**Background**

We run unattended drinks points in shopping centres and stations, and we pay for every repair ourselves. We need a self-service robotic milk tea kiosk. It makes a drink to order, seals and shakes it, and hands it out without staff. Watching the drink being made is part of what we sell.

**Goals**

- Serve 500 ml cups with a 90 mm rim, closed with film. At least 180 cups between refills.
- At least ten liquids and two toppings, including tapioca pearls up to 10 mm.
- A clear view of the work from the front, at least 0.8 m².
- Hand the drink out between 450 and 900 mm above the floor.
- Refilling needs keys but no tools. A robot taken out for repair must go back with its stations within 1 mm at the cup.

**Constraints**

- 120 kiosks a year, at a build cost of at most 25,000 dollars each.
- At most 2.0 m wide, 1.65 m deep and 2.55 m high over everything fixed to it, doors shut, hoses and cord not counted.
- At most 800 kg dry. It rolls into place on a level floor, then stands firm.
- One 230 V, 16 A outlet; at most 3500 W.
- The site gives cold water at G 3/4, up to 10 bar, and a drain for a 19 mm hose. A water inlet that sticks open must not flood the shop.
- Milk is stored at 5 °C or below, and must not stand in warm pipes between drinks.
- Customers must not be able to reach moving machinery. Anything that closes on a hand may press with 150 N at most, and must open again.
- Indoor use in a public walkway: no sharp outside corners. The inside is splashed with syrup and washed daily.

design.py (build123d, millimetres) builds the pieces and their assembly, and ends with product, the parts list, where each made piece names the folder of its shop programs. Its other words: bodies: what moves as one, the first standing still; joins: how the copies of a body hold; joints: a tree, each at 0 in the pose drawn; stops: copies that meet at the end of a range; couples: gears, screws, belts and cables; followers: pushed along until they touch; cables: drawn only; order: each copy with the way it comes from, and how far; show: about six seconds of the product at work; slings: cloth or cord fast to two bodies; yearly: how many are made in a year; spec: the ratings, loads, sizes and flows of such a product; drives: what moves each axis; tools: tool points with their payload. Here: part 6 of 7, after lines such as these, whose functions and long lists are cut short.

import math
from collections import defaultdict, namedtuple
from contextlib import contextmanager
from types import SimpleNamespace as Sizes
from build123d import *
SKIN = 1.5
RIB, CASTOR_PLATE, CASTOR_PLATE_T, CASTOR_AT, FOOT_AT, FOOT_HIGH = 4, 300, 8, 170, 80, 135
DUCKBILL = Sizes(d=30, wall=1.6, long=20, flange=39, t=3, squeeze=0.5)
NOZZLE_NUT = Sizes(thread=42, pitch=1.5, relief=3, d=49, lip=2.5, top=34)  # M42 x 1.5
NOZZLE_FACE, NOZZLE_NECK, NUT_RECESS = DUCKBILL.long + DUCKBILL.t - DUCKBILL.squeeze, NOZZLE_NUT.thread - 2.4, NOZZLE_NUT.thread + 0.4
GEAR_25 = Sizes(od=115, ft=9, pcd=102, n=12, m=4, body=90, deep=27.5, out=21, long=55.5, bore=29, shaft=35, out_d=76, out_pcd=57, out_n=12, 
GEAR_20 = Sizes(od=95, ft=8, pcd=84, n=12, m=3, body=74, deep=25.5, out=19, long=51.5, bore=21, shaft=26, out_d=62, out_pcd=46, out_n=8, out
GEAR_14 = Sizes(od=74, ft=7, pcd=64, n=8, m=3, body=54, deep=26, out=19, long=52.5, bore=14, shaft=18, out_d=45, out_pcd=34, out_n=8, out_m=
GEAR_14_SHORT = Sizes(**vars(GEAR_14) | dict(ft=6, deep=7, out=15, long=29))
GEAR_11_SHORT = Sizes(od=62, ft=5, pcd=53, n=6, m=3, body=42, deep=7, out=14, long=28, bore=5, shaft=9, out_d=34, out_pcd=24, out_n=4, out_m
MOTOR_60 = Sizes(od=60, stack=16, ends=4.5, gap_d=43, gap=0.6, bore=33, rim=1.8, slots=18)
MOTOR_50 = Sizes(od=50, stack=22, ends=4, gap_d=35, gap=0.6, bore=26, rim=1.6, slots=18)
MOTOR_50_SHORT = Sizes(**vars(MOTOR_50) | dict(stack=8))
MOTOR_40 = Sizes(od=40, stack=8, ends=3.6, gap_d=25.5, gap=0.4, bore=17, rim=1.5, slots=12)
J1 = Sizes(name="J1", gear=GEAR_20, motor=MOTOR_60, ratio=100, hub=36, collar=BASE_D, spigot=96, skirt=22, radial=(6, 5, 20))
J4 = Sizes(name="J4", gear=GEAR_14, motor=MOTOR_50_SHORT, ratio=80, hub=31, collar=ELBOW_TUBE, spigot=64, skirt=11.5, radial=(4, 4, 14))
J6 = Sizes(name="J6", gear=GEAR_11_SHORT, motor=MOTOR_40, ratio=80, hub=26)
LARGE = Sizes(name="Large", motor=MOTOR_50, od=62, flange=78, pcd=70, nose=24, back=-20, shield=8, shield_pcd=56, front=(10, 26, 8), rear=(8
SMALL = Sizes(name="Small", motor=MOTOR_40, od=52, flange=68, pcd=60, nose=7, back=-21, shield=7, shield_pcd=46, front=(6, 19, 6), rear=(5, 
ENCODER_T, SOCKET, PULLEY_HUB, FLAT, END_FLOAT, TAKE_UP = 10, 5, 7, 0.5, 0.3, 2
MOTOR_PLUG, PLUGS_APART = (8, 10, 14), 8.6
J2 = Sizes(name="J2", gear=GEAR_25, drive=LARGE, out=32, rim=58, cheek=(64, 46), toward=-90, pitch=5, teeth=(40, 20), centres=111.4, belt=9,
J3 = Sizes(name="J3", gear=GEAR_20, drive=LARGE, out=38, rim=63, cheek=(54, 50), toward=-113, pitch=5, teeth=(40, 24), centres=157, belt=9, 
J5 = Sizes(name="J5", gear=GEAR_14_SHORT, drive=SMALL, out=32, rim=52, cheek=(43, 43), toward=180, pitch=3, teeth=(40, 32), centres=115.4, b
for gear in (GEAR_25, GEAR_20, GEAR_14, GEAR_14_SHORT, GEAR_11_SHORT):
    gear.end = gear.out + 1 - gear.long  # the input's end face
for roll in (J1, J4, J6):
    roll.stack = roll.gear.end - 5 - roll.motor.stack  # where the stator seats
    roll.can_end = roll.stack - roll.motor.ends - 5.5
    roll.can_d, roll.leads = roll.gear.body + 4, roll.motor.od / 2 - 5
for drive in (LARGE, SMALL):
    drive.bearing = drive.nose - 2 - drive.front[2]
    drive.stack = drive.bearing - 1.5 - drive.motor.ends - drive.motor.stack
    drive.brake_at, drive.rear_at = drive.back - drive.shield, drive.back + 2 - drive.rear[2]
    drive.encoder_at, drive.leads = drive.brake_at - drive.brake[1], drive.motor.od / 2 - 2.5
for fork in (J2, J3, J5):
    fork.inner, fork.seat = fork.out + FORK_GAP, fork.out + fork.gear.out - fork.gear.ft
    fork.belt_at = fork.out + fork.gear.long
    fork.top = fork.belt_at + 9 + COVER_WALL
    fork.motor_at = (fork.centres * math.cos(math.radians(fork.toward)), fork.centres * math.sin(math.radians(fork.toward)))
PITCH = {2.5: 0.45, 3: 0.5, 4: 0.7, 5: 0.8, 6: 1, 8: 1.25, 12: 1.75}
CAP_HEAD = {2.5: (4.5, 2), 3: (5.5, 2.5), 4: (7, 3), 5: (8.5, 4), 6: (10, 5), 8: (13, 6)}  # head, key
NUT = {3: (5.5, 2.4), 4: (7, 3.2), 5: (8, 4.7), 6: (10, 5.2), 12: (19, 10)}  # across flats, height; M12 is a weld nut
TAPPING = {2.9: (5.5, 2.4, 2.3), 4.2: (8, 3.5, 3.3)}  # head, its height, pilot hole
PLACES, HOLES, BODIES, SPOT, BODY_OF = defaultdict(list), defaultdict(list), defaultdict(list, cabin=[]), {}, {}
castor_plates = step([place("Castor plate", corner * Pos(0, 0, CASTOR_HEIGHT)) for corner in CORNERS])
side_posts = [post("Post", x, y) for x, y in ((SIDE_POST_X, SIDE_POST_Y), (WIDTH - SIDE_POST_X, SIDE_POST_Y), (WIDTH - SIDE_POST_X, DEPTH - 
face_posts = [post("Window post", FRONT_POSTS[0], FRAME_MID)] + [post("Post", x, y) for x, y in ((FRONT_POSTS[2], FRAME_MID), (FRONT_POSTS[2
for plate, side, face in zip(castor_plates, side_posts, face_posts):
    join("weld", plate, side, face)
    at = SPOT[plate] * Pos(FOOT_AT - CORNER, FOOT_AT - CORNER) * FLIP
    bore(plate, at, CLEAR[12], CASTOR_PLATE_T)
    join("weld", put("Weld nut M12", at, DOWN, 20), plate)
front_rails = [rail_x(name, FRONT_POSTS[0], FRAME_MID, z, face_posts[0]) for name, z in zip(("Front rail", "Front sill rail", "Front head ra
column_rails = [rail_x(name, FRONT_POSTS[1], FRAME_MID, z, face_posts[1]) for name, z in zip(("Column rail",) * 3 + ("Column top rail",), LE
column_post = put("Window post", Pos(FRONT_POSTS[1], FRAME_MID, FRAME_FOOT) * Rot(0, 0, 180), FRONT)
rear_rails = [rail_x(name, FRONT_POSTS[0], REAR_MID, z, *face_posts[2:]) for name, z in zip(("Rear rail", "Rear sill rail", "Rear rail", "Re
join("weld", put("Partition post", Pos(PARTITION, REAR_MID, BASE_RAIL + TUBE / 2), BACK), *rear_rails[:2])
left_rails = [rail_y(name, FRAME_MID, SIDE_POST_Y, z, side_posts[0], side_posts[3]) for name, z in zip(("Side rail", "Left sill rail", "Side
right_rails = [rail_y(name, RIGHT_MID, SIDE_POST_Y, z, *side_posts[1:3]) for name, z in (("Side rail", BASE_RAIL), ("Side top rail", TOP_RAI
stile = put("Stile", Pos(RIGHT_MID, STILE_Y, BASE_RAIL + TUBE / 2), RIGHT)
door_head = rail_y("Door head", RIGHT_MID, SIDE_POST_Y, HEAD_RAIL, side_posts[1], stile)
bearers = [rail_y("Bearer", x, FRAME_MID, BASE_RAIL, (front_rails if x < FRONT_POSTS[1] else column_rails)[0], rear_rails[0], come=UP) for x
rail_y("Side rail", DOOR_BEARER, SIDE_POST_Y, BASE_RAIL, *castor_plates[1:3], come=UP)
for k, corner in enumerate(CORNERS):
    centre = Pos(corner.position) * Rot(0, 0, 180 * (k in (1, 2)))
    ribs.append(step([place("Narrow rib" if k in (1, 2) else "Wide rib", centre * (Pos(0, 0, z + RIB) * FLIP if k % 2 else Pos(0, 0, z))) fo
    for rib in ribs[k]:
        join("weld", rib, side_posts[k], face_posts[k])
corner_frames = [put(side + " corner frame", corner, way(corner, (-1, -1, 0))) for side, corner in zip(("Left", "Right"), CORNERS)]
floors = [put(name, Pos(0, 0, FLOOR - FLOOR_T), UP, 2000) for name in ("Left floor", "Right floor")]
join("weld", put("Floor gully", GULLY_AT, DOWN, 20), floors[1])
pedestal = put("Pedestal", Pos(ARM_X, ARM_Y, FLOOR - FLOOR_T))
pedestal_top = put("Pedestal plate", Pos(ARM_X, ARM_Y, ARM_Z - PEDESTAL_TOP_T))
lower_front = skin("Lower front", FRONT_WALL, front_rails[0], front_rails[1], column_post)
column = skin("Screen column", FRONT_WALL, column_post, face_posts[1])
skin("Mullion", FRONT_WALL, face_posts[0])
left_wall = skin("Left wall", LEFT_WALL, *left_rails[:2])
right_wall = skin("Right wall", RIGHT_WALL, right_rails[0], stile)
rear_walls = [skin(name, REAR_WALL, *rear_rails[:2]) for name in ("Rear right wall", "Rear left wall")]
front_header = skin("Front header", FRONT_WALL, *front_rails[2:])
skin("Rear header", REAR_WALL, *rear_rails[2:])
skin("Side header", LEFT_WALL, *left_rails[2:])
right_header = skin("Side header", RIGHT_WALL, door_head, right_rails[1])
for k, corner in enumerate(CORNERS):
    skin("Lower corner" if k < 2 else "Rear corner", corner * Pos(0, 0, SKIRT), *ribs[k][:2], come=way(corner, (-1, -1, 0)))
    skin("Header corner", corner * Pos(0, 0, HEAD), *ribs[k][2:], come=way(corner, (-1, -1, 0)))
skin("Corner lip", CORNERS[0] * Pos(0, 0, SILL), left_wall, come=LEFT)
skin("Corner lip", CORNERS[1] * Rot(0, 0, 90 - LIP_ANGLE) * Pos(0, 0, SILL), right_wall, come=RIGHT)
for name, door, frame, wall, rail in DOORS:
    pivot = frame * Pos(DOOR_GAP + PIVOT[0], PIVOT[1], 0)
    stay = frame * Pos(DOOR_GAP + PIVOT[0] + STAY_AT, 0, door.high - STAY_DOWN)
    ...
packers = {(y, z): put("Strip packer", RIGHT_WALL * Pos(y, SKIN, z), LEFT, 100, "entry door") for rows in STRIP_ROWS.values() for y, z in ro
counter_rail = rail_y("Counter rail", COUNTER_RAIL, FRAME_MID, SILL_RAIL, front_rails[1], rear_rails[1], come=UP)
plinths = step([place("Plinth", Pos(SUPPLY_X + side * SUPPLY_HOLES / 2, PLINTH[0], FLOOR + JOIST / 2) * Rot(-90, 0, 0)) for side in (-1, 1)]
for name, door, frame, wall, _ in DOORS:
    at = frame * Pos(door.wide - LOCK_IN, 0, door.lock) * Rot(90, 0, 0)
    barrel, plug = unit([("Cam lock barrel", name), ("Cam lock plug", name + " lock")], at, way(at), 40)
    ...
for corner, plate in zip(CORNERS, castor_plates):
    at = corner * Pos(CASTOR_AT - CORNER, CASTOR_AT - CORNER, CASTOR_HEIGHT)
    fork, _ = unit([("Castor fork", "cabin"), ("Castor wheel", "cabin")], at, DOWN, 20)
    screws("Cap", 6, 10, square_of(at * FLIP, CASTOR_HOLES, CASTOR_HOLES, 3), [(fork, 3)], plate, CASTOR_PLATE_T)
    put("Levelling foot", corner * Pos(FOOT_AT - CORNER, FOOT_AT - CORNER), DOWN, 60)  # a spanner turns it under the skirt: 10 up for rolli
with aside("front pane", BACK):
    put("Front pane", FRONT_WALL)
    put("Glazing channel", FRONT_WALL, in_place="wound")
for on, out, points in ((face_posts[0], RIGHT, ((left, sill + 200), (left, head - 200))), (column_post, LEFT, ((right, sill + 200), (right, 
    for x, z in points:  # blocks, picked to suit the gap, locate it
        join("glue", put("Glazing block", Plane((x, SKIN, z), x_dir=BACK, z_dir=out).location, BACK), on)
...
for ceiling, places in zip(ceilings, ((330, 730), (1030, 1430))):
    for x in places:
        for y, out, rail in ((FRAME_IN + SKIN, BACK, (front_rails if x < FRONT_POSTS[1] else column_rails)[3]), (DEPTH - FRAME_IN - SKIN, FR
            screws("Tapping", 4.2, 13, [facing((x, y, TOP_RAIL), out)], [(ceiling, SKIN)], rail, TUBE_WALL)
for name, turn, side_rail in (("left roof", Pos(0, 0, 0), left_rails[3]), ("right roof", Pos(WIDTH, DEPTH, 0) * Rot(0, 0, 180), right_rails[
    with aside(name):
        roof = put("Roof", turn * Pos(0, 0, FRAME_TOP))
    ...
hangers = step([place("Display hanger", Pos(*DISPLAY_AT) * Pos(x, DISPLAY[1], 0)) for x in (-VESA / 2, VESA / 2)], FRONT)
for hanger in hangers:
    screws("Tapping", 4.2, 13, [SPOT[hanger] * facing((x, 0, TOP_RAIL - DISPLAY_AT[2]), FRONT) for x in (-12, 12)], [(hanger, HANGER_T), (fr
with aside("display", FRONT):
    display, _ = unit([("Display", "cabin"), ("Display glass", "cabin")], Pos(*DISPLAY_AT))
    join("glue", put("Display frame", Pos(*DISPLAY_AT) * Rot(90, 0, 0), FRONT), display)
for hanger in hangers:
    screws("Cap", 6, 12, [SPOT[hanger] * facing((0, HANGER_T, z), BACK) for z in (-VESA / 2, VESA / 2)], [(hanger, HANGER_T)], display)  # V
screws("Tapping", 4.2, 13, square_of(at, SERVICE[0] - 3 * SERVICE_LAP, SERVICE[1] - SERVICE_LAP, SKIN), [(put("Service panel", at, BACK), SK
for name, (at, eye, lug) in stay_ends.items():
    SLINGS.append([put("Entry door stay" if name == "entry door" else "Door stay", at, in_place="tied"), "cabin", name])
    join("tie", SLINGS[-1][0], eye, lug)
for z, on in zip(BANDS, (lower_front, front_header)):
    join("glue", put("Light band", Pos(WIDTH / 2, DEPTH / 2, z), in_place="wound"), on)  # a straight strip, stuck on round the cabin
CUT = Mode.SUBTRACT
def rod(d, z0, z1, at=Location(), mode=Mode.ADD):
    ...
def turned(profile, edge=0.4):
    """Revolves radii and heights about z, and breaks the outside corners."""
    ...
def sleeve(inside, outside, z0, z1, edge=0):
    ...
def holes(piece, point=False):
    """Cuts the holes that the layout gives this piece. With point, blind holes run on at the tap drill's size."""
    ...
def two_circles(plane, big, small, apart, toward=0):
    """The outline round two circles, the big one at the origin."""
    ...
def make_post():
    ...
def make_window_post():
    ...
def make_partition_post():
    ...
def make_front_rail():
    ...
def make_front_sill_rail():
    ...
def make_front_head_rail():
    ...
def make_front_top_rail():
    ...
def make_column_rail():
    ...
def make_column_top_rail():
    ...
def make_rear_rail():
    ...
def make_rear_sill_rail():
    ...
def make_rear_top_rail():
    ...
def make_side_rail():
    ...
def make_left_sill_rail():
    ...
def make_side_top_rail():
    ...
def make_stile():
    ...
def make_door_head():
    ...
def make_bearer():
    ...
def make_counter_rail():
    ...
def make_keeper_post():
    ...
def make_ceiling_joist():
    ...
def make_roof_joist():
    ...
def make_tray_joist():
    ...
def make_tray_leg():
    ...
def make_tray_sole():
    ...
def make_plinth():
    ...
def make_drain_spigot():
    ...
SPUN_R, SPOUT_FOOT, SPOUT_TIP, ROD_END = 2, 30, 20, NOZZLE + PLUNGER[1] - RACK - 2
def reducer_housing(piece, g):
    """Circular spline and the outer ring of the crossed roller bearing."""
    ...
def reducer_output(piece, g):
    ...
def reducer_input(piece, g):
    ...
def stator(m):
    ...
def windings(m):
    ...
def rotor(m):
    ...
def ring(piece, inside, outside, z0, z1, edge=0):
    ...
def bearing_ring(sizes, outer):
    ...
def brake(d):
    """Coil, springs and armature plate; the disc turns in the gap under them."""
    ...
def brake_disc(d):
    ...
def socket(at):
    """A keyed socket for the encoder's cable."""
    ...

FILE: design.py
def encoder_reader(j):
    with BuildPart() as part:
        sleeve(j.motor.bore + 6.4, j.motor.od, 0, 4)
        socket(Rot(0, 0, 240) * Pos(j.leads, 0, 4))
        holes(j.name + " encoder reader")
    return part.part


def encoder(d):
    with BuildPart() as part:
        turned([(8.1, 0), (d.brake[0] / 2, 0), (d.brake[0] / 2, ENCODER_T), (0, ENCODER_T), (0, 7), (8.1, 7)])
        socket(Pos(PLUGS_APART / 2, 0, ENCODER_T))
        holes(d.name + " encoder")
    return part.part


def tip_radius(j, teeth):
    return teeth * j.pitch / (2 * math.pi) - (0.572 if j.pitch == 5 else 0.381)


def pulley(j, driven):
    """An HTD pulley; the motor's has the flanges that guide the belt."""
    teeth, half, g = j.teeth[not driven], j.belt / 2 + 0.5, j.gear
    r = tip_radius(j, teeth)
    with BuildPart() as part:
        with BuildSketch():
            Circle(r)
            with PolarLocations(r - 0.13 * j.pitch, teeth):
                Circle(0.3 * j.pitch, mode=CUT)
        extrude(amount=half + 1, both=True)
        if driven:
            rod(g.in_d + 0.04, -half - 1, -1, mode=CUT)
            rod(g.in_pcd + 7, 3, half + 1, mode=CUT)
        else:
            for z in (-half - 1, half):
                rod(2 * r + 5, z, z + 1)
            rod(j.drive.front[0] + 11, -half - 1 - PULLEY_HUB, -half - 1)
        rod(g.bore if driven else j.drive.front[0], -20, 20, mode=CUT)
        holes(f"{j.name} {'reducer' if driven else 'motor'} pulley")
    return part.part


def belt(j):
    """Its cords and back."""
    big, small = (tip_radius(j, teeth) for teeth in j.teeth)
    back = 0.35 * j.pitch
    with BuildPart() as part:
        extrude(two_circles(Plane.XY, big + back, small + back, j.centres), j.belt / 2, both=True)
        extrude(two_circles(Plane.XY, big, small, j.centres), j.belt / 2, both=True, mode=CUT)
    return part.part


def make_j1_and_j3_reducer_housing():
    return reducer_housing("J1 and J3 reducer housing", GEAR_20)


def make_j1_and_j3_reducer_output():
    return reducer_output("J1 and J3 reducer output", GEAR_20)


def make_j1_and_j3_reducer_input():
    return reducer_input("J1 and J3 reducer input", GEAR_20)


def make_j2_reducer_housing():
    return reducer_housing("J2 reducer housing", GEAR_25)


def make_j2_reducer_output():
    return reducer_output("J2 reducer output", GEAR_25)


def make_j2_reducer_input():
    return reducer_input("J2 reducer input", GEAR_25)


def make_j4_reducer_housing():
    return reducer_housing("J4 reducer housing", GEAR_14)


def make_j4_reducer_output():
    return reducer_output("J4 reducer output", GEAR_14)


def make_j4_reducer_input():
    return reducer_input("J4 reducer input", GEAR_14)


def make_j5_reducer_housing():
    return reducer_housing("J5 reducer housing", GEAR_14_SHORT)


def make_j5_reducer_output():
    return reducer_output("J5 reducer output", GEAR_14_SHORT)


def make_j5_reducer_input():
    return reducer_input("J5 reducer input", GEAR_14_SHORT)


def make_j6_reducer_housing():
    return reducer_housing("J6 reducer housing", GEAR_11_SHORT)


def make_j6_reducer_output():
    return reducer_output("J6 reducer output", GEAR_11_SHORT)


def make_j6_reducer_input():
    return reducer_input("J6 reducer input", GEAR_11_SHORT)


def make_j1_motor_stator():
    return stator(MOTOR_60)


def make_j1_motor_windings():
    return windings(MOTOR_60)


def make_j1_motor_rotor():
    return rotor(MOTOR_60)


def make_pitch_motor_stator():
    return stator(MOTOR_50)


def make_pitch_motor_windings():
    return windings(MOTOR_50)


def make_pitch_motor_rotor():
    return rotor(MOTOR_50)


def make_j4_motor_stator():
    return stator(MOTOR_50_SHORT)


def make_j4_motor_windings():
    return windings(MOTOR_50_SHORT)


def make_j4_motor_rotor():
    return rotor(MOTOR_50_SHORT)


def make_wrist_motor_stator():
    return stator(MOTOR_40)


def make_wrist_motor_windings():
    return windings(MOTOR_40)


def make_wrist_motor_rotor():
    return rotor(MOTOR_40)


def make_j1_encoder_reader():
    return encoder_reader(J1)


def make_j1_encoder_ring():
    return ring("J1 encoder ring", J1.motor.bore, J1.motor.bore + 6, 0.5, 3.5)


def make_j4_encoder_reader():
    return encoder_reader(J4)


def make_j4_encoder_ring():
    return ring("J4 encoder ring", J4.motor.bore, J4.motor.bore + 6, 0.5, 3.5)


def make_j6_encoder_reader():
    return encoder_reader(J6)


def make_j6_encoder_ring():
    return ring("J6 encoder ring", J6.motor.bore, J6.motor.bore + 6, 0.5, 3.5)


def make_large_brake():
    return brake(LARGE)


def make_large_brake_disc():
    return brake_disc(LARGE)


def make_large_encoder():
    return encoder(LARGE)


def make_large_encoder_hub():
    return ring("Large encoder hub", LARGE.tail, 16, 1, 6)


def make_small_brake():
    return brake(SMALL)


def make_small_brake_disc():
    return brake_disc(SMALL)


def make_small_encoder():
    return encoder(SMALL)


def make_small_encoder_hub():
    return ring("Small encoder hub", SMALL.tail, 16, 1, 6)


def make_bearing_6000_inner_ring():
    return bearing_ring(LARGE.front, False)


def make_bearing_6000_outer_ring():
    return bearing_ring(LARGE.front, True)


def make_bearing_608_inner_ring():
    return bearing_ring(LARGE.rear, False)


def make_bearing_608_outer_ring():
    return bearing_ring(LARGE.rear, True)


def make_bearing_626_inner_ring():
    return bearing_ring(SMALL.front, False)


def make_bearing_626_outer_ring():
    return bearing_ring(SMALL.front, True)


def make_bearing_625_inner_ring():
    return bearing_ring(SMALL.rear, False)


def make_bearing_625_outer_ring():
    return bearing_ring(SMALL.rear, True)


def make_bearing_6812_inner_ring():
    return bearing_ring(J2.support, False)


def make_bearing_6812_outer_ring():
    return bearing_ring(J2.support, True)


def make_bearing_6810_inner_ring():
    return bearing_ring(J3.support, False)


def make_bearing_6810_outer_ring():
    return bearing_ring(J3.support, True)


def make_bearing_6807_inner_ring():
    return bearing_ring(J5.support, False)


def make_bearing_6807_outer_ring():
    return bearing_ring(J5.support, True)


def make_j2_reducer_pulley():
    return pulley(J2, True)


def make_j2_motor_pulley():
    return pulley(J2, False)


def make_j2_belt():
    return belt(J2)


def make_j3_reducer_pulley():
    return pulley(J3, True)


def make_j3_motor_pulley():
    return pulley(J3, False)


def make_j3_belt():
    return belt(J3)


def make_j5_reducer_pulley():
    return pulley(J5, True)


def make_j5_motor_pulley():
    return pulley(J5, False)


def make_j5_belt():
    return belt(J5)


# ================================================================ Standard parts
def screw(head, size, long):
    r = size / 2
    with BuildPart() as part:
        if head == "Tapping":
            wide, high, _ = TAPPING[size]
            turned([(0, -long), (0.1 * size, -long), (r, 0.8 * size - long), (r, 0), (wide / 2, 0), (wide / 2, 0.58 * high), (0.325 * wide, high), (0, high)], 0)
            for turn in (0, 90):
                with Locations(Pos(0, 0, high) * Rot(0, 0, turn)):
                    Box(size, 0.22 * size, high, mode=CUT)
            return part.part
        wide, key = CAP_HEAD[size]
        crown, key = {"Cap": ([(r, 0), (wide / 2, 0), (wide / 2, 0.9 * size), (wide / 2 - 0.08 * size, size), (0, size)], key),
                      "Button": ([(r, 0), (0.95 * size, 0), (0.95 * size, 0.08 * size), (0.86 * size, 0.22 * size), (0.4 * size, 0.55 * size), (0, 0.55 * size)], 0.6 * size),
                      "Countersunk": ([(r, -0.62 * size), (1.12 * size, 0), (0, 0)], 0.6 * size), "Set": ([(r, 0), (0, 0)], 0.5 * size)}[head]
        turned([(0, -long), (0.76 * r, -long), (r, 0.24 * r - long), *crown], 0)
        with BuildSketch(Plane.XY.offset(crown[-1][1])):
            RegularPolygon(key / 2, 6, major_radius=False)
        extrude(amount=-(0.55 if head == "Cap" else 0.42) * size, mode=CUT)
    return part.part


def nut(size):
    flats, high = NUT[size]
    with BuildPart() as part:
        with BuildSketch():
            RegularPolygon(flats / 2, 6, major_radius=False)
            Circle(size / 2, mode=CUT)
        extrude(amount=high)
    return part.part


def make_dowel_6x16():
    with BuildPart() as part:
        turned([(0, 0), (3, 0), (3, 16), (0, 16)])
    return part.part


def make_washer_m3():
    return ring("Washer M3", 3.2, 9, 0, 0.8)


def make_button_screw_m4x10():
    return screw("Button", 4, 10)


def make_button_screw_m4x16():
    return screw("Button", 4, 16)


def make_button_screw_m4x8():
    return screw("Button", 4, 8)


def make_button_screw_m5x12():
    return screw("Button", 5, 12)


def make_button_screw_m5x16():
    return screw("Button", 5, 16)


def make_button_screw_m5x20():
    return screw("Button", 5, 20)


def make_cap_screw_m2_5x12():
    return screw("Cap", 2.5, 12)


def make_cap_screw_m2_5x30():
    return screw("Cap", 2.5, 30)


def make_cap_screw_m2_5x35():
    return screw("Cap", 2.5, 35)


def make_cap_screw_m2_5x8():
    return screw("Cap", 2.5, 8)


def make_cap_screw_m3x10():
    return screw("Cap", 3, 10)


def make_cap_screw_m3x12():
    return screw("Cap", 3, 12)


def make_cap_screw_m3x14():
    return screw("Cap", 3, 14)


def make_cap_screw_m3x16():
    return screw("Cap", 3, 16)


def make_cap_screw_m3x18():
    return screw("Cap", 3, 18)


def make_cap_screw_m3x25():
    return screw("Cap", 3, 25)


def make_cap_screw_m3x35():
    return screw("Cap", 3, 35)


def make_cap_screw_m3x40():
    return screw("Cap", 3, 40)


def make_cap_screw_m3x6():
    return screw("Cap", 3, 6)


def make_cap_screw_m3x8():
    return screw("Cap", 3, 8)


def make_cap_screw_m4x10():
    return screw("Cap", 4, 10)


def make_cap_screw_m4x12():
    return screw("Cap", 4, 12)


def make_cap_screw_m4x16():
    return screw("Cap", 4, 16)


def make_cap_screw_m4x25():
    return screw("Cap", 4, 25)


def make_cap_screw_m4x30():
    return screw("Cap", 4, 30)


def make_cap_screw_m4x40():
    return screw("Cap", 4, 40)


def make_cap_screw_m4x45():
    return screw("Cap", 4, 45)


def make_cap_screw_m4x50():
    return screw("Cap", 4, 50)


def make_cap_screw_m4x6():
    return screw("Cap", 4, 6)


def make_cap_screw_m4x8():
    return screw("Cap", 4, 8)


def make_cap_screw_m5x12():
    return screw("Cap", 5, 12)


def make_cap_screw_m6x10():
    return screw("Cap", 6, 10)


def make_cap_screw_m6x12():
    return screw("Cap", 6, 12)


def make_cap_screw_m8x25():
    return screw("Cap", 8, 25)


def make_countersunk_screw_m4x14():
    return screw("Countersunk", 4, 14)


def make_countersunk_screw_m5x20():
    return screw("Countersunk", 5, 20)


def make_nut_m4():
    return nut(4)


def make_nut_m5():
    return nut(5)


def make_nut_m6():
    return nut(6)


def make_set_screw_m3x5():
    return screw("Set", 3, 5)


def make_spacer_m3x3():
    return ring("Spacer M3x3", 3.3, 6, 0, 3)


def make_spacer_m3x8():
    return ring("Spacer M3x8", 3.3, 6, 0, 8)


def make_spacer_m4x31():
    return ring("Spacer M4x31", 4.3, 8, 0, 31)


def make_spacer_m4x35():
    return ring("Spacer M4x35", 4.3, 8, 0, 35)


def make_spacer_m5x13_5():
    return ring("Spacer M5x13.5", 5.3, 10, 0, 13.5)


def make_tapping_screw_2_9x9_5():
    return screw("Tapping", 2.9, 9.5)


def make_tapping_screw_4_2x13():
    return screw("Tapping", 4.2, 13)


# ================================================================ The product
BLACK, CHAMPAGNE = "#15181a paint", "#b9b2a0 paint"
LEAD_SCREW, CUP_SEALER = "NEMA 17 stepper with lead screw Tr8 x 8 and nut, 24 V 1.5 A", "automatic cup sealer for 90 mm cups, with cup lifter, 230 V 350 W with thermostat and thermal fuse"
TEA_URN, AIR_GRIPPER = "insulated tea urn 12 l", "parallel gripper, air cylinder of bore 12 with rack and pinion, stroke 24, 5 bar"


def made(material, finish):
    return {"material": material, "finish": finish}


def bought(name, material, finish, grams, *threads):
    return {"bought": name, "material": material, "finish": finish, "grams": grams, "threads": list(threads)}


def thread(d, pitch, z0, z1, male=True):
    return {"male": male, "d": d, "pitch": pitch, "from": [0, 0, z0], "to": [0, 0, z1]}


def entry(piece, words):
    """Adds a made piece's folder, and the threads of a bought one."""
    if "bought" not in words:
        return {"folder": piece.lower().replace(" ", "_"), **words}
    tapped = [{"male": False, "d": h.d, "pitch": PITCH[h.d], "from": list(h.at), "to": [a + w * h.deep for a, w in zip(h.at, h.way)]} for h in HOLES[piece] if h.kind in ("tap", "blind")]
    return {**words, "threads": words["threads"] + tapped} if "threads" in words else words


FRAME, BLACK_SHEET, STAINLESS = made("mild steel S235", BLACK), made("steel DC01", BLACK), made("stainless steel 304", "stainless steel")
ALUMINIUM, CASTING = made("aluminium 6061-T6", "aluminium"), made("aluminium A356", CHAMPAGNE)
PIECES = {
    "Post": FRAME,
    "Window post": FRAME,
    "Partition post": FRAME,
    "Front rail": FRAME,
    "Front sill rail": FRAME,
    "Front head rail": FRAME,
    "Front top rail": FRAME,
    "Column rail": FRAME,
    "Column top rail": FRAME,
    "Rear rail": FRAME,
    "Rear sill rail": FRAME,
    "Rear top rail": FRAME,
    "Side rail": FRAME,
    "Left sill rail": FRAME,
    "Side top rail": FRAME,
    "Stile": FRAME,
    "Door head": FRAME,
    "Bearer": FRAME,
    "Counter rail": FRAME,
    "Keeper post": FRAME,
    "Ceiling joist": made("mild steel S235", "light grey paint"),
    "Roof joist": FRAME,
    "Tray joist": STAINLESS,
    "Tray leg": STAINLESS,
    "Tray sole": STAINLESS,
    "Plinth": FRAME,
    "Drain spigot": STAINLESS,
    "Long rack prop": STAINLESS,
    "Short rack prop": STAINLESS,
    "Pedestal": FRAME,
    "Pedestal plate": FRAME,
    "Castor plate": FRAME,
    "Keeper": FRAME,
    "Stay eye": FRAME,
    "Short stay lug": FRAME,
    "Long stay lug": FRAME,
    "Door stay": bought("braided polyester cord 3.5 x 900, 2.5 kN", "polyester cord", "black cloth", 9),
    "Entry door stay": bought("braided polyester cord 3.5 x 900, 2.5 kN, with an elastic that draws its slack aside", "polyester cord", "black cloth", 10),
    "Wide rib": FRAME,
    "Narrow rib": FRAME,
    "Left floor": BLACK_SHEET,
    "Right floor": BLACK_SHEET,
    "Lower front": BLACK_SHEET,
    "Screen column": BLACK_SHEET,
    "Mullion": BLACK_SHEET,
    "Left wall": BLACK_SHEET,
    "Right wall": BLACK_SHEET,
    "Rear right wall": BLACK_SHEET,
    "Rear left wall": BLACK_SHEET,
    "Front header": BLACK_SHEET,
    "Rear header": BLACK_SHEET,
    "Side header": BLACK_SHEET,
    "Lower corner": BLACK_SHEET,
    "Rear corner": BLACK_SHEET,
    "Header corner": BLACK_SHEET,
    "Corner lip": BLACK_SHEET,
    "Left corner pane": made("acrylic", "clear"),
    "Right corner pane": made("acrylic", "clear"),
    "Left corner tape": bought("acrylic foam glazing tape 10 x 2, 2.2 m", "acrylic foam", "black rubber", 32),
    "Right corner tape": bought("acrylic foam glazing tape 10 x 2, 2.1 m", "acrylic foam", "black rubber", 31),
    "Left corner frame": BLACK_SHEET,
    "Right corner frame": BLACK_SHEET,
    "Front pane": bought("tempered glass 6 mm, 1038 x 944", "glass", "clear", 14700),
    "Glazing channel": bought("glazing U-channel gasket for 6 mm glass, 4 m", "rubber EPDM", "black rubber", 280),
    "Glazing block": bought("glazing block 60 x 10 x 2, self-adhesive", "ABS", "black plastic", 1.3),
    "Long bead": BLACK_SHEET,
    "Short bead": BLACK_SHEET,
    "Side pane": bought("tempered glass 6 mm, 823 x 1096", "glass", "clear", 13530),
    "Pane rubber": bought("glazing strip 8 x 2.3, 1080 long, self-adhesive", "rubber EPDM", "black rubber", 24),
    "Strip packer": FRAME,
    "Wide clamp strip": STAINLESS,
    "Narrow clamp strip": STAINLESS,
    "Service panel": BLACK_SHEET,
    "Roof": BLACK_SHEET,
    "Left ceiling": made("steel DC01", "light grey paint"),
    "Right ceiling": made("steel DC01", "light grey paint"),
    "Upper door": BLACK_SHEET,
    "Lower door": BLACK_SHEET,
    "Rear door": BLACK_SHEET,
    "Tank door": BLACK_SHEET,
    "Entry door": BLACK_SHEET,
    "Pivot hinge pin": bought("concealed weld-on pivot hinge 6", "mild steel S235", BLACK, 45),
    "Pivot hinge socket": bought("concealed weld-on pivot hinge 6", "mild steel S235", BLACK, 55),
    "Cam lock barrel": bought("cam lock 19, quarter turn", "zinc", "chrome", 25, thread(19, 1, 0, -16)),
    "Cam lock plug": bought("cam lock 19, quarter turn", "zinc", "chrome", 20),
    "Cam lock nut": bought("panel nut M19 x 1", "brass C360", "nickel", 5, thread(19, 1, -SKIN, -SKIN - 4, False)),
    "Lock cam": bought("straight cam 36 for a cam lock", "mild steel S235", "zinc steel", 11),
    "Fan": bought("fan 120 x 38, 24 V 5 W", "PBT-GF30", "black plastic", 260),
    "Fan guard": bought("fan finger guard 120", "ABS", "black plastic", 35),
    "Door switch": bought("coded magnetic door switch 24 V, two channels, on within 7 mm and off beyond 20", "ABS", "grey plastic", 15),
    "Door magnet": bought("coded magnet for a door switch", "ABS", "grey plastic", 12),
    "Switch post": made("stainless steel 304", BLACK),
    "Switch tab": STAINLESS,
    "Castor fork": bought("swivel castor 75, 250 kg, plate 90 x 90", "mild steel S235", "zinc steel", 520),
    "Castor wheel": bought("swivel castor 75, 250 kg, plate 90 x 90", "PA6", "black plastic", 190),
    "Levelling foot": bought("levelling foot M12 x 115 with a hexagon, pad 60, 800 kg", "mild steel S235", "zinc steel", 280, thread(12, 1.75, FOOT_HIGH, 20)),
    "Weld nut M12": bought("hexagon weld nut M12, DIN 929", "mild steel S235", BLACK, 15, thread(12, 1.75, 0, NUT[12][1], False)),
    "Light band": bought("LED neon strip 20 x 6, blue, 24 V 30 W, self-adhesive", "silicone", "#14a0ff plastic", 780),
    "Hatch bezel": made("acrylic", "#19f0b0 translucent plastic"),
    "Hatch light": bought("LED strip 6 wide, green, 24 V 9 W, self-adhesive", "silicone", "#19f0b0 plastic", 25),
    "Touch screen": bought("touch screen computer 21.5 inch, 24 V 45 W", "aluminium 6063-T6", "black paint", 5200),
    "Touch screen glass": bought("touch screen computer 21.5 inch, 24 V 45 W", "glass", "#c9d2c2 plastic", 640),
    "Scanner": bought("payment code scanner, USB 5 V 2 W", "ABS", "#23262e plastic", 310),
    "Scanner window": bought("payment code scanner, USB 5 V 2 W", "acrylic", "white plastic", 19),
    "Sign back": made("steel DC01", "white paint"),
    "Sign rim": made("steel DC01", "white paint"),
    "Sign face": made("acrylic", "#c070ee plastic"),
    "Sign tape": bought("self-adhesive EPDM foam tape 3 x 2", "foam", "black rubber", 2),
    "Sign trim": made("aluminium 6063-T6", "#1c2250 paint"),
    "Sign light": bought("round LED module 220, white, 24 V 18 W, self-adhesive", "aluminium 1050-H14", "white paint", 140),
    "Ceiling lamp": bought("surface-mounted LED light panel 760 x 400 with four M4 inserts, 24 V 36 W", "aluminium 6063-T6", "#fff4dc plastic", 2400),
    "Display": bought("display 32 inch, VESA 200, 230 V 50 W", "ABS", "black plastic", 3600),
    "Display glass": bought("display 32 inch, VESA 200, 230 V 50 W", "glass", "#4a3d6b plastic", 1400),
    "Display frame": made("acrylic", "black plastic"),
    "Display hanger": made("mild steel S235", "dark grey paint"),
    "Left counter": STAINLESS,
    "Ledge": STAINLESS,
    "Rear counter": made("stainless steel 304", "#34373b paint"),
    "Partition": made("stainless steel 304", "#34373b paint"),
    "Partition sealant": bought("food-grade silicone sealant, 40 ml", "silicone", "light grey plastic", 41),
    "Well tray": STAINLESS,
    "Tray end": STAINLESS,
    "Pedestal sealant": bought("food-grade silicone sealant, 25 ml", "silicone", "light grey plastic", 26),
    "Pickup box": STAINLESS,
    "Pickup side": STAINLESS,
    "Pickup floor": STAINLESS,
    "Drain nipple": bought("weld-on hose nipple 8 x 20", "stainless steel 304", "stainless steel", 4),
    "Mast": made("mild steel S235", "zinc steel"),
    "Guide rail": bought("miniature profile rail 15 x 304, with end stops", "stainless steel 420", "bright steel", 320),
    "Guide carriage": bought("miniature profile rail 15 x 304, with end stops", "stainless steel 420", "bright steel", 60),
    "Carrier": ALUMINIUM,
    "Lead screw motor": bought(LEAD_SCREW, "steel", "black paint", 280),
    "Lead screw": bought(LEAD_SCREW, "stainless steel 304", "bright steel", 150),
    "Lead screw nut": bought(LEAD_SCREW, "brass C360", "brass", 12),
    "Lift paddle": STAINLESS,
    "Shutter": made("aluminium 5052-H32", "grey paint"),
    "Sensing edge": bought("pressure-sensitive safety edge 10 x 15, 190 long, breaking contact, 24 V", "rubber EPDM", "grey plastic", 25),
    "Shutter guide": made("acetal (POM)", "white plastic"),
    "Cup sensor": bought("photoelectric sensor 24 V, PNP", "ABS", "black plastic", 12),
    "Limit sensor": bought("inductive proximity sensor, flat, 4 mm, 24 V, NPN", "PBT-GF30", "black plastic", 14),
    "Tube sensor": bought("capacitive liquid sensor with a clip for tube, 24 V, NPN", "ABS", "black plastic", 6),
    "Chiller": bought("milk chiller 30 l, 2 to 4 C, 230 V 180 W", "steel", "stainless steel", 38000),
    "Chiller door": bought("insulated lift-off chiller door with a magnet strip", "steel", "stainless steel", 2600),
    "Rinse valve": bought("3/2 solenoid valve for milk and hot water, media separated, bore 6, 95 C, 24 V 6 W", "PPSU", "white plastic", 160),
    "Milk probe": bought("temperature sensor DS18B20 in a stainless sleeve 6 x 60 with a flange, 3.3 V", "stainless steel 304", "stainless steel", 12),
    "Hot tank": bought("hot water tank 16 l with float valve, 230 V 500 W with thermostat and thermal fuse", "stainless steel 304", "stainless steel", 7500),
    "Water pump": bought("diaphragm pump with pressure switch and outlet tee, 2 bar, 3 l/min, 24 V 25 W", "PP", "black plastic", 750),
    "Compressor": bought("oil-free air compressor on rubber mounts, with 3 l receiver and regulator, 6 bar, 230 V 300 W", "cast iron", "dark grey paint", 14000),
    "Water valve": bought("water inlet solenoid valve G 3/4 with strainer, non-return valve and a flow regulator of 5 l/min, 10 bar, 24 V 6 W", "PP", "white plastic", 130),
    "Canister": bought("canister 16 l, food grade", "HDPE", "white plastic", 950),
    "Fresh water tank": bought("break tank 16 l with an overflow standpipe of bore 20, food grade", "HDPE", "white plastic", 970),
    "Floor gully": bought("weld-on drain socket 26 with a tail for a 19 hose", "stainless steel 304", "stainless steel", 38),
    "Suction lance": bought("suction lance for a canister, with filler and float switches for low and high level", "PP", "white plastic", 130),
    "Float switch": bought("float switch on a canister ring, breaks when full", "PP", "white plastic", 25),
    "Tank": bought("tea and milk tank 20 l, food grade", "PP", "white plastic", 1000),
    "Syrup bin": bought("syrup bin 2.5 l, food grade", "PP", "#c88a3c plastic", 190),
    "48 V supply": bought("enclosed power supply 230 V to 48 V, 21 A, 1000 W", "aluminium 5052-H32", "aluminium", 1950),
    "24 V supply": bought("enclosed power supply 230 V to 24 V, 21 A, 500 W", "aluminium 5052-H32", "aluminium", 1300),
    "Mains gland": bought("cable gland M20 for cords of 6 to 12, drawn tight", "PA6", "black plastic", 12, thread(20, 1.5, 0, -10)),
    "Gland nut": bought("lock nut M20 x 1.5", "PA6", "black plastic", 3, thread(20, 1.5, 0, -6, False)),
    "Gland weld nut": bought("weld nut M20 x 1.5", "stainless steel 304", "stainless steel", 13, thread(20, 1.5, 0, -6, False)),
    "Stop button": bought("emergency stop button 22, two breaking contacts", "PA6", "red plastic", 45, thread(22, 1, 0, -14)),
    "Stop button nut": bought("panel nut M22 x 1", "PA6", "black plastic", 3, thread(22, 1, 0, -6, False)),
    "Reset button": bought("push button 22, one making contact", "PA6", "blue plastic", 30, thread(22, 1, 0, -14)),
    "Dosing pump": bought("peristaltic pump 24 V 20 W, tube 6.4 x 9.6, 50 ml/s", "PA6-GF30", "white plastic", 420),
    "Button panel": bought("keypad of 16 lit rinse buttons, 24 V", "stainless steel 304", "#2a2c2f paint", 320),
    "Button caps": bought("keypad of 16 lit rinse buttons, 24 V", "PC", "#22d044 plastic", 30),
    "Ice maker": bought("nugget ice maker with float valve, 4 l bin and chute, 230 V 380 W", "stainless steel 430", "#6f6a64 paint", 46000),
    "Sealer": bought(CUP_SEALER, "steel", "#1d2024 paint", 23000),
    "Sealer reels": bought(CUP_SEALER, "PP", "#2c3036 plastic", 1500),
    "Sealer tray": bought(CUP_SEALER, "aluminium 6061-T6", "aluminium", 900),
    "Sealer lifter": bought(CUP_SEALER, "stainless steel 304", "stainless steel", 170),
    "Sealer stand": STAINLESS,
    "Urn": bought(TEA_URN, "stainless steel 304", "chrome", 2300),
    "Urn foot": bought(TEA_URN, "PP", "#c8392b plastic", 250),
    "Urn lid": bought(TEA_URN, "PP", "#e04a35 plastic", 600),
    "Urn bail": bought(TEA_URN, "PP", "#e04a35 plastic", 120),
    "Drive board": made("FR4", "green"),
    "Kiosk board": made("FR4", "green"),
    "Electrical plate": made("mild steel S235", "zinc steel"),
    "DIN rail": bought("top-hat rail 35 x 7.5, EN 60715, 410 long", "steel", "zinc steel", 140),
    "Isolator": bought("isolator for panel mounting, 2 poles and earth terminal, 230 V 32 A, with terminal covers", "PA6 V0", "light grey plastic", 160),
    "Isolator handle": bought("padlockable rotary handle 66 x 66 for an isolator", "PA6", "red plastic", 60),
    "Leakage breaker": bought("residual current breaker 30 mA 230 V 25 A, clip for DIN rail", "PA6 V0", "light grey plastic", 200),
    "Breaker": bought("circuit breaker C10 230 V, clip for DIN rail", "PA6 V0", "white plastic", 110),
    "Contactor": bought("contactor 48 V DC 25 A with mirror contact, coil 24 V, clip for DIN rail", "PA6 V0", "dark grey plastic", 340),
    "Sealer contactor": bought("contactor 2 poles 230 V 20 A with mirror contact, coil 24 V, clip for DIN rail", "PA6 V0", "dark grey plastic", 130),
    "Inrush limiter": bought("inrush current limiter 48 V DC 25 A, resistor with bypass relay, clip for DIN rail", "PA6 V0", "grey plastic", 110),
    "Hatch relay": bought("safety relay, two channels, automatic restart, 24 V, clip for DIN rail", "PA6 V0", "yellow plastic", 180),
    "Safety relay": bought("safety relay, two channels, monitored reset and feedback loop, contacts at once and after 0.5 s, 24 V, clip for DIN rail", "PA6 V0", "yellow plastic", 200),
    "Terminals": bought("terminal blocks 12 x 4 mm2 with earth terminals, clip for DIN rail", "PA6 V0", "grey plastic", 130),
    "Brake chopper": bought("brake chopper with resistor for a 48 V bus, 52 V, 15 W, clip for DIN rail", "aluminium 6063-T6", "aluminium", 210),
    "Earth lug": bought("crimp ring terminal M5, 4 mm2", "copper", "tin", 2),
    "Spring washer M5": bought("spring lock washer M5, DIN 127 B, 5.1 x 9.2 x 1.2", "spring steel", "zinc steel", 0.4),
    "Lead grommet": bought("sleeve grommet for a 4 hole, bore 3.2, 11 long", "PA6", "black plastic", 0.1),
    "Motor plug": bought("keyed plug and socket, 6 ways of 3 mm pitch, 8.5 A, in a self-adhesive holder", "PA6 V0", "black plastic", 2),
    "Hose bush": bought("open grommet for a 12 hole, bore 9", "rubber", "black rubber", 1),
    "Cable duct": bought("cable duct 46 x 60 with lid, 1060 long, self-adhesive", "PVC", "black plastic", 480),
    "Large grommet": bought("grommet for a 40 hole, bore 34", "rubber", "black rubber", 6),
    "Small grommet": bought("grommet for a 20 hole, bore 14", "rubber", "black rubber", 2),
    "Air manifold": bought("manifold of four 5/2 solenoid valves and a dump valve, 24 V 1 W each", "aluminium 6063-T6", "aluminium", 520),
    "Spout": STAINLESS,
    "Spout bar": STAINLESS,
    "Spout tie": STAINLESS,
    "Drip tray": bought("wall drip tray 220 x 70 x 45 with a drain for a 19 hose", "stainless steel 304", "stainless steel", 370),
    "Small ferrule": bought("hygienic weld ferrule ISO 2852, tube 38, flange 50.5, 28.6 long", "stainless steel 304", "stainless steel", 68),
    "Large ferrule": bought("hygienic weld ferrule ISO 2852, tube 51, flange 64, 12.7 long", "stainless steel 304", "stainless steel", 61),
    "Small clamp": bought("hinged clamp ring with wing nut, ISO 2852, for flanges of 50.5", "stainless steel 304", "stainless steel", 115),
    "Small clamp jaw": bought("hinged clamp ring with wing nut, ISO 2852, for flanges of 50.5", "stainless steel 304", "stainless steel", 85),
    "Large clamp": bought("hinged clamp ring with wing nut, ISO 2852, for flanges of 64", "stainless steel 304", "stainless steel", 130),
    "Large clamp jaw": bought("hinged clamp ring with wing nut, ISO 2852, for flanges of 64", "stainless steel 304", "stainless steel", 100),
    "Small clamp gasket": bought("clamp gasket ISO 2852, 35 x 50.5, food grade", "silicone", "white plastic", 2),
    "Large clamp gasket": bought("clamp gasket ISO 2852, 48 x 64, food grade", "silicone", "white plastic", 3),
    "Feed bend": bought("hygienic bend of 90 degrees with clamp ends, ISO 2852, tube 38", "stainless steel 304", "stainless steel", 215),

    "Hopper": STAINLESS,
    "Hopper cone": STAINLESS,
    "Hopper lid": STAINLESS,
    "Hopper rack": STAINLESS,
    "Valve body": STAINLESS,
    "Nozzle": STAINLESS | {"threads": [thread(NOZZLE_NUT.thread, NOZZLE_NUT.pitch, NOZZLE_FACE, NOZZLE_NUT.top - NOZZLE_NUT.relief)]},
    "Nozzle nut": STAINLESS | {"threads": [thread(NOZZLE_NUT.thread, NOZZLE_NUT.pitch, NOZZLE_NUT.top, DUCKBILL.long + NOZZLE_NUT.relief, False)]},
    "Duckbill": bought("flanged duckbill valve 30, flange 39 x 3, opens at 0.1 bar, food grade", "silicone", "white plastic", 5),
    "Plunger": made("acetal (POM)", "white plastic"),
    "Plunger seal": {"bought": "ORING 36x2"},
    "Nozzle seal": {"bought": "ORING 32x2"},
    "Air cylinder": bought("compact air cylinder with front flange, bore 25, stroke 80, 5 bar", "aluminium 6063-T6", "aluminium", 370),
    "Air cylinder rod": bought("compact air cylinder with front flange, bore 25, stroke 80, 5 bar", "stainless steel 303", "bright steel", 130, thread(8, 1.25, ROD_END, ROD_END - 16)),
    "Dropper shelf": made("stainless steel 304", "#34373b paint"),
    "Sensor bracket": STAINLESS,
    "Dropper lid": STAINLESS,
    "Driven cam": made("PA12", "white plastic"),
    "Idle cam": made("PA12", "white plastic"),
    "Cam hub": made("steel C45", "zinc steel"),
    "Ring gear": made("acetal (POM)", "black plastic"),
    "Magazine socket": ALUMINIUM,
    "Magazine": bought("clear acrylic tube 110 x 4, 450 long", "acrylic", "clear", 710),
    "Cup": bought("cup 500 ml, 90 mm rim", "PP", "#d9b98c plastic", 13) | {"prop": True},
    "Cup stack": bought("stack of 70 cups, 500 ml, 90 mm rim", "PP", "white plastic", 910) | {"prop": True},
    "Gear motor": bought("gear motor 25, 24 V 5 W, 30 rpm, 0.8 N m", "steel", "zinc steel", 95),
    "Gear motor shaft": bought("gear motor 25, 24 V 5 W, 30 rpm, 0.8 N m", "steel", "bright steel", 5),
    "Shoulder": CASTING,
    "Upper arm": CASTING,
    "Elbow": CASTING,
    "Forearm": CASTING,
    "Wrist": CASTING,
    "Shoulder cover": made("ABS", CHAMPAGNE),
    "Upper arm cover": made("ABS", CHAMPAGNE),
    "Forearm cover": made("ABS", CHAMPAGNE),
    "Shoulder cover gasket": made("rubber EPDM", "black rubber"),
    "Upper arm cover gasket": made("rubber EPDM", "black rubber"),
    "Forearm cover gasket": made("rubber EPDM", "black rubber"),
    "J2 face seal": bought("axial lip seal 87 x 98", "rubber NBR", "black rubber", 2),
    "J3 face seal": bought("axial lip seal 74 x 85", "rubber NBR", "black rubber", 2),
    "J5 face seal": bought("axial lip seal 56 x 67", "rubber NBR", "black rubber", 1),
    "Elbow cap": made("PA12", CHAMPAGNE),
    "Arm base": made("aluminium 6061-T6", CHAMPAGNE),
    "J1 stop": STAINLESS,
    "J1 motor can": ALUMINIUM,
    "J4 motor can": ALUMINIUM,
    "J6 motor can": ALUMINIUM,
    "J1 rotor hub": ALUMINIUM,
    "J4 rotor hub": ALUMINIUM,
    "J6 rotor hub": ALUMINIUM,
    "J1 collar": made("aluminium 6061-T6", CHAMPAGNE),
    "J4 collar": made("aluminium 6061-T6", CHAMPAGNE),
    "J1 cable liner": made("PA12", "white plastic"),
    "J4 cable liner": made("PA12", "white plastic"),
    "J2 trunnion": ALUMINIUM,
    "J3 trunnion": ALUMINIUM,
    "J5 trunnion": ALUMINIUM,
    "Large motor can": ALUMINIUM,
    "Small motor can": ALUMINIUM,
    "Large end shield": made("steel C45", "bright steel"),
    "Small end shield": made("steel C45", "bright steel"),
    "Large motor shaft": made("steel C45", "bright steel"),
    "Small motor shaft": made("steel C45", "bright steel"),
    "Tool flange": ALUMINIUM,
    "Gripper plate": ALUMINIUM,
    "Gripper": bought(AIR_GRIPPER, "aluminium 6063-T6", "white paint", 270),
    "Left finger": bought(AIR_GRIPPER, "stainless steel 420", "bright steel", 55),
    "Right finger": bought(AIR_GRIPPER, "stainless steel 420", "bright steel", 55),
    "Jaw": made("acetal (POM)", "white plastic"),
    "J1 and J3 reducer housing": bought("sealed strain wave reducer, hollow unit 20, 100 to 1, 40 N m, bore 21", "alloy steel", "grey steel", 938),
    "J1 and J3 reducer output": bought("sealed strain wave reducer, hollow unit 20, 100 to 1, 40 N m, bore 21", "alloy steel", "bright steel", 276),
    "J1 and J3 reducer input": bought("sealed strain wave reducer, hollow unit 20, 100 to 1, 40 N m, bore 21", "alloy steel", "bright steel", 120),
    "J2 reducer housing": bought("sealed strain wave reducer, hollow unit 25, 100 to 1, 67 N m, bore 29", "alloy steel", "grey steel", 1428),
    "J2 reducer output": bought("sealed strain wave reducer, hollow unit 25, 100 to 1, 67 N m, bore 29", "alloy steel", "bright steel", 420),
    "J2 reducer input": bought("sealed strain wave reducer, hollow unit 25, 100 to 1, 67 N m, bore 29", "alloy steel", "bright steel", 200),
    "J4 reducer housing": bought("sealed strain wave reducer, hollow unit 14, 80 to 1, 7.8 N m, bore 14", "alloy steel", "grey steel", 483),
    "J4 reducer output": bought("sealed strain wave reducer, hollow unit 14, 80 to 1, 7.8 N m, bore 14", "alloy steel", "bright steel", 142),
    "J4 reducer input": bought("sealed strain wave reducer, hollow unit 14, 80 to 1, 7.8 N m, bore 14", "alloy steel", "bright steel", 74),
    "J5 reducer housing": bought("sealed strain wave reducer, short unit 14 with crossed roller bearing, 100 to 1, 7.8 N m", "alloy steel", "grey steel", 260),
    "J5 reducer output": bought("sealed strain wave reducer, short unit 14 with crossed roller bearing, 100 to 1, 7.8 N m", "alloy steel", "bright steel", 105),
    "J5 reducer input": bought("sealed strain wave reducer, short unit 14 with crossed roller bearing, 100 to 1, 7.8 N m", "alloy steel", "bright steel", 35),
    "J6 reducer housing": bought("sealed strain wave reducer, short unit 11 with crossed roller bearing, 80 to 1, 4.5 N m", "alloy steel", "grey steel", 150),
    "J6 reducer output": bought("sealed strain wave reducer, short unit 11 with crossed roller bearing, 80 to 1, 4.5 N m", "alloy steel", "bright steel", 55),
    "J6 reducer input": bought("sealed strain wave reducer, short unit 11 with crossed roller bearing, 80 to 1, 4.5 N m", "alloy steel", "bright steel", 15),
    "J1 motor stator": bought("frameless torque motor 60 x 16, bore 33, 0.8 N m, 48 V 5.5 A", "laminated silicon steel", "steel", 106),
    "J1 motor windings": bought("frameless torque motor 60 x 16, bore 33, 0.8 N m, 48 V 5.5 A", "copper, potted", "copper", 68),
    "J1 motor rotor": bought("frameless torque motor 60 x 16, bore 33, 0.8 N m, 48 V 5.5 A", "steel ring with neodymium magnets", "nickel", 80),
    "Pitch motor stator": bought("frameless torque motor 50 x 22, bore 26, 0.66 N m, 48 V 5.5 A", "laminated silicon steel", "steel", 126),
    "Pitch motor windings": bought("frameless torque motor 50 x 22, bore 26, 0.66 N m, 48 V 5.5 A", "copper, potted", "copper", 38),
    "Pitch motor rotor": bought("frameless torque motor 50 x 22, bore 26, 0.66 N m, 48 V 5.5 A", "steel ring with neodymium magnets", "nickel", 71),
    "J4 motor stator": bought("frameless torque motor 50 x 8, bore 26, 0.25 N m, 48 V 3.4 A", "laminated silicon steel", "steel", 40),
    "J4 motor windings": bought("frameless torque motor 50 x 8, bore 26, 0.25 N m, 48 V 3.4 A", "copper, potted", "copper", 33),
    "J4 motor rotor": bought("frameless torque motor 50 x 8, bore 26, 0.25 N m, 48 V 3.4 A", "steel ring with neodymium magnets", "nickel", 33),
    "Wrist motor stator": bought("frameless torque motor 40 x 8, bore 17, 0.1 N m, 2.7 A", "laminated silicon steel", "steel", 30),
    "Wrist motor windings": bought("frameless torque motor 40 x 8, bore 17, 0.1 N m, 2.7 A", "copper, potted", "copper", 22),
    "Wrist motor rotor": bought("frameless torque motor 40 x 8, bore 17, 0.1 N m, 2.7 A", "steel ring with neodymium magnets", "nickel", 21),
    "J1 encoder reader": bought("multi-turn absolute ring encoder with a self-powered (Wiegand) turn counter, bore 33, 19 bit, BiSS-C, 5 V", "FR4", "green", 12),
    "J1 encoder ring": bought("multi-turn absolute ring encoder with a self-powered (Wiegand) turn counter, bore 33, 19 bit, BiSS-C, 5 V", "steel", "black plastic", 6),
    "J4 encoder reader": bought("multi-turn absolute ring encoder with a self-powered (Wiegand) turn counter, bore 26, 19 bit, BiSS-C, 5 V", "FR4", "green", 12),
    "J4 encoder ring": bought("multi-turn absolute ring encoder with a self-powered (Wiegand) turn counter, bore 26, 19 bit, BiSS-C, 5 V", "steel", "black plastic", 6),
    "J6 encoder reader": bought("multi-turn absolute ring encoder with a self-powered (Wiegand) turn counter, bore 17, 19 bit, BiSS-C, 5 V", "FR4", "green", 12),
    "J6 encoder ring": bought("multi-turn absolute ring encoder with a self-powered (Wiegand) turn counter, bore 17, 19 bit, BiSS-C, 5 V", "steel", "black plastic", 6),
    "Large brake": bought("spring-applied brake 0.45 N m, 24 V 7 W, bore 6, 40 x 25", "mild steel S235", "zinc steel", 150),
    "Large brake disc": bought("spring-applied brake 0.45 N m, 24 V 7 W, bore 6, 40 x 25", "steel", "black linings", 10),
    "Large encoder": bought("multi-turn absolute encoder kit 40 with a self-powered (Wiegand) turn counter, 17 bit, BiSS-C, 5 V", "PBT-GF30", "black plastic", 22),
    "Large encoder hub": bought("multi-turn absolute encoder kit 40 with a self-powered (Wiegand) turn counter, 17 bit, BiSS-C, 5 V", "steel", "nickel", 6),
    "Small brake": bought("spring-applied brake 0.14 N m, 24 V 4 W, bore 5, 30 x 20", "mild steel S235", "zinc steel", 65),
    "Small brake disc": bought("spring-applied brake 0.14 N m, 24 V 4 W, bore 5, 30 x 20", "steel", "black linings", 5),
    "Small encoder": bought("multi-turn absolute encoder kit 30 with a self-powered (Wiegand) turn counter, 17 bit, BiSS-C, 5 V", "PBT-GF30", "black plastic", 14),
    "Small encoder hub": bought("multi-turn absolute encoder kit 30 with a self-powered (Wiegand) turn counter, 17 bit, BiSS-C, 5 V", "steel", "nickel", 6),
    "Bearing 6000 inner ring": {"bought": "BEARING 6000"},
    "Bearing 6000 outer ring": {"bought": "BEARING 6000"},
    "Bearing 608 inner ring": {"bought": "BEARING 608"},
    "Bearing 608 outer ring": {"bought": "BEARING 608"},
    "Bearing 626 inner ring": {"bought": "BEARING 626"},
    "Bearing 626 outer ring": {"bought": "BEARING 626"},
    "Bearing 625 inner ring": {"bought": "BEARING 625"},
    "Bearing 625 outer ring": {"bought": "BEARING 625"},
    "Bearing 6812 inner ring": bought("sealed thin section ball bearing 6812, 60 x 78 x 10", "bearing steel 100Cr6", "bright steel", 35),
    "Bearing 6812 outer ring": bought("sealed thin section ball bearing 6812, 60 x 78 x 10", "bearing steel 100Cr6", "bright steel", 68),
    "Bearing 6810 inner ring": bought("sealed thin section ball bearing 6810, 50 x 65 x 7", "bearing steel 100Cr6", "bright steel", 18),
    "Bearing 6810 outer ring": bought("sealed thin section ball bearing 6810, 50 x 65 x 7", "bearing steel 100Cr6", "bright steel", 34),
    "Bearing 6807 inner ring": bought("sealed thin section ball bearing 6807, 35 x 47 x 7", "bearing steel 100Cr6", "bright steel", 10),
    "Bearing 6807 outer ring": bought("sealed thin section ball bearing 6807, 35 x 47 x 7", "bearing steel 100Cr6", "bright steel", 19),
    "J2 reducer pulley": bought("timing pulley HTD 5M, 40 teeth, without flanges, for the input of the J2 reducer", "aluminium 6061-T6", "aluminium", 65),
    "J2 motor pulley": bought("timing pulley HTD 5M, 20 teeth, with hub", "aluminium 6061-T6", "aluminium", 30),
    "J2 belt": bought("timing belt HTD 5M, 9 wide, 375 long", "rubber", "black rubber", 12),
    "J3 reducer pulley": bought("timing pulley HTD 5M, 40 teeth, without flanges, for the input of the J3 reducer", "aluminium 6061-T6", "aluminium", 72),
    "J3 motor pulley": bought("timing pulley HTD 5M, 24 teeth, with hub", "aluminium 6061-T6", "aluminium", 40),
    "J3 belt": bought("timing belt HTD 5M, 9 wide, 475 long", "rubber", "black rubber", 15),
    "J5 reducer pulley": bought("timing pulley HTD 3M, 40 teeth, without flanges, for the input of the J5 reducer", "aluminium 6061-T6", "aluminium", 16),
    "J5 motor pulley": bought("timing pulley HTD 3M, 32 teeth, with hub", "aluminium 6061-T6", "aluminium", 20),
    "J5 belt": bought("timing belt HTD 3M, 6 wide, 339 long", "rubber", "black rubber", 5),
    "Dowel 6x16": {"bought": "ISO2338 6x16"},
    "Washer M3": bought("large washer M3, ISO 7093, 3.2 x 9 x 0.8", "stainless steel 304", "bright steel", 0.35),
    "Button screw M4x10": {"bought": "ISO7380 M4x10"},
    "Button screw M4x16": {"bought": "ISO7380 M4x16"},
    "Button screw M4x8": {"bought": "ISO7380 M4x8"},
    "Button screw M5x12": {"bought": "ISO7380 M5x12"},
    "Button screw M5x16": {"bought": "ISO7380 M5x16"},
    "Button screw M5x20": {"bought": "ISO7380 M5x20"},
    "Cap screw M2.5x12": {"bought": "ISO4762 M2.5x12"},
    "Cap screw M2.5x30": {"bought": "ISO4762 M2.5x30"},
    "Cap screw M2.5x35": {"bought": "ISO4762 M2.5x35"},
    "Cap screw M2.5x8": {"bought": "ISO4762 M2.5x8"},
    "Cap screw M3x10": {"bought": "ISO4762 M3x10"},
    "Cap screw M3x12": {"bought": "ISO4762 M3x12"},
    "Cap screw M3x14": {"bought": "ISO4762 M3x14"},
    "Cap screw M3x16": {"bought": "ISO4762 M3x16"},
    "Cap screw M3x18": {"bought": "ISO4762 M3x18"},
    "Cap screw M3x25": {"bought": "ISO4762 M3x25"},
    "Cap screw M3x35": {"bought": "ISO4762 M3x35"},
    "Cap screw M3x40": {"bought": "ISO4762 M3x40"},
    "Cap screw M3x6": {"bought": "ISO4762 M3x6"},
    "Cap screw M3x8": {"bought": "ISO4762 M3x8"},
    "Cap screw M4x10": {"bought": "ISO4762 M4x10"},
    "Cap screw M4x12": {"bought": "ISO4762 M4x12"},
    "Cap screw M4x16": {"bought": "ISO4762 M4x16"},
    "Cap screw M4x25": {"bought": "ISO4762 M4x25"},
    "Cap screw M4x30": {"bought": "ISO4762 M4x30"},
    "Cap screw M4x40": {"bought": "ISO4762 M4x40"},
    "Cap screw M4x45": {"bought": "ISO4762 M4x45"},
    "Cap screw M4x50": {"bought": "ISO4762 M4x50"},
    "Cap screw M4x6": {"bought": "ISO4762 M4x6"},
    "Cap screw M4x8": {"bought": "ISO4762 M4x8"},
    "Cap screw M5x12": {"bought": "ISO4762 M5x12"},
    "Cap screw M6x10": {"bought": "ISO4762 M6x10"},
    "Cap screw M6x12": {"bought": "ISO4762 M6x12"},
    "Cap screw M8x25": {"bought": "ISO4762 M8x25"},
    "Countersunk screw M4x14": {"bought": "ISO10642 M4x14"},
    "Countersunk screw M5x20": {"bought": "ISO10642 M5x20"},
    "Nut M4": {"bought": "ISO4032 M4"},
    "Nut M5": {"bought": "ISO4032 M5"},
    "Nut M6": {"bought": "ISO4032 M6"},
    "Set screw M3x5": {"bought": "ISO4026 M3x5"},
    "Spacer M3x3": bought("spacer sleeve 3.3 x 6 x 3", "stainless steel 303", "bright steel", 0.5),
    "Spacer M3x8": bought("spacer sleeve 3.3 x 6 x 8", "stainless steel 303", "bright steel", 1.2),
    "Spacer M4x31": bought("spacer sleeve 4.3 x 8 x 31", "stainless steel 303", "bright steel", 8.7),
    "Spacer M4x35": bought("spacer sleeve 4.3 x 8 x 35", "stainless steel 303", "bright steel", 9.9),
    "Spacer M5x13.5": bought("spacer sleeve 5.3 x 10 x 13.5", "stainless steel 303", "bright steel", 6.0),
    "Tapping screw 2.9x9.5": {"bought": "TAPPING 2.9x9.5"},
    "Tapping screw 4.2x13": {"bought": "TAPPING 4.2x13"},
}

if __name__ == "__main__":
    def copies(piece, shape):
        return [shape.moved(at) for at in PLACES[piece]]

    assembly = Compound(children=[
        *copies("Post", make_post()),  # Post
        *copies("Window post", make_window_post()),  # Window post
        *copies("Partition post", make_partition_post()),  # Partition post
        *copies("Front rail", make_front_rail()),  # Front rail
        *copies("Front sill rail", make_front_sill_rail()),  # Front sill rail
        *copies("Front head rail", make_front_head_rail()),  # Front head rail
        *copies("Front top rail", make_front_top_rail()),  # Front top rail
        *copies("Column rail", make_column_rail()),  # Column rail
        *copies("Column top rail", make_column_top_rail()),  # Column top rail
        *copies("Rear rail", make_rear_rail()),  # Rear rail
        *copies("Rear sill rail", make_rear_sill_rail()),  # Rear sill rail
        *copies("Rear top rail", make_rear_top_rail()),  # Rear top rail
        *copies("Side rail", make_side_rail()),  # Side rail
        *copies("Left sill rail", make_left_sill_rail()),  # Left sill rail
        *copies("Side top rail", make_side_top_rail()),  # Side top rail
        *copies("Stile", make_stile()),  # Stile
        *copies("Door head", make_door_head()),  # Door head
        *copies("Bearer", make_bearer()),  # Bearer
        *copies("Counter rail", make_counter_rail()),  # Counter rail
        *copies("Keeper post", make_keeper_post()),  # Keeper post
        *copies("Ceiling joist", make_ceiling_joist()),  # Ceiling joist
        *copies("Roof joist", make_roof_joist()),  # Roof joist
        *copies("Tray joist", make_tray_joist()),  # Tray joist
        *copies("Tray leg", make_tray_leg()),  # Tray leg
        *copies("Tray sole", make_tray_sole()),  # Tray sole
        *copies("Plinth", make_plinth()),  # Plinth
        *copies("Drain spigot", make_drain_spigot()),  # Drain spigot
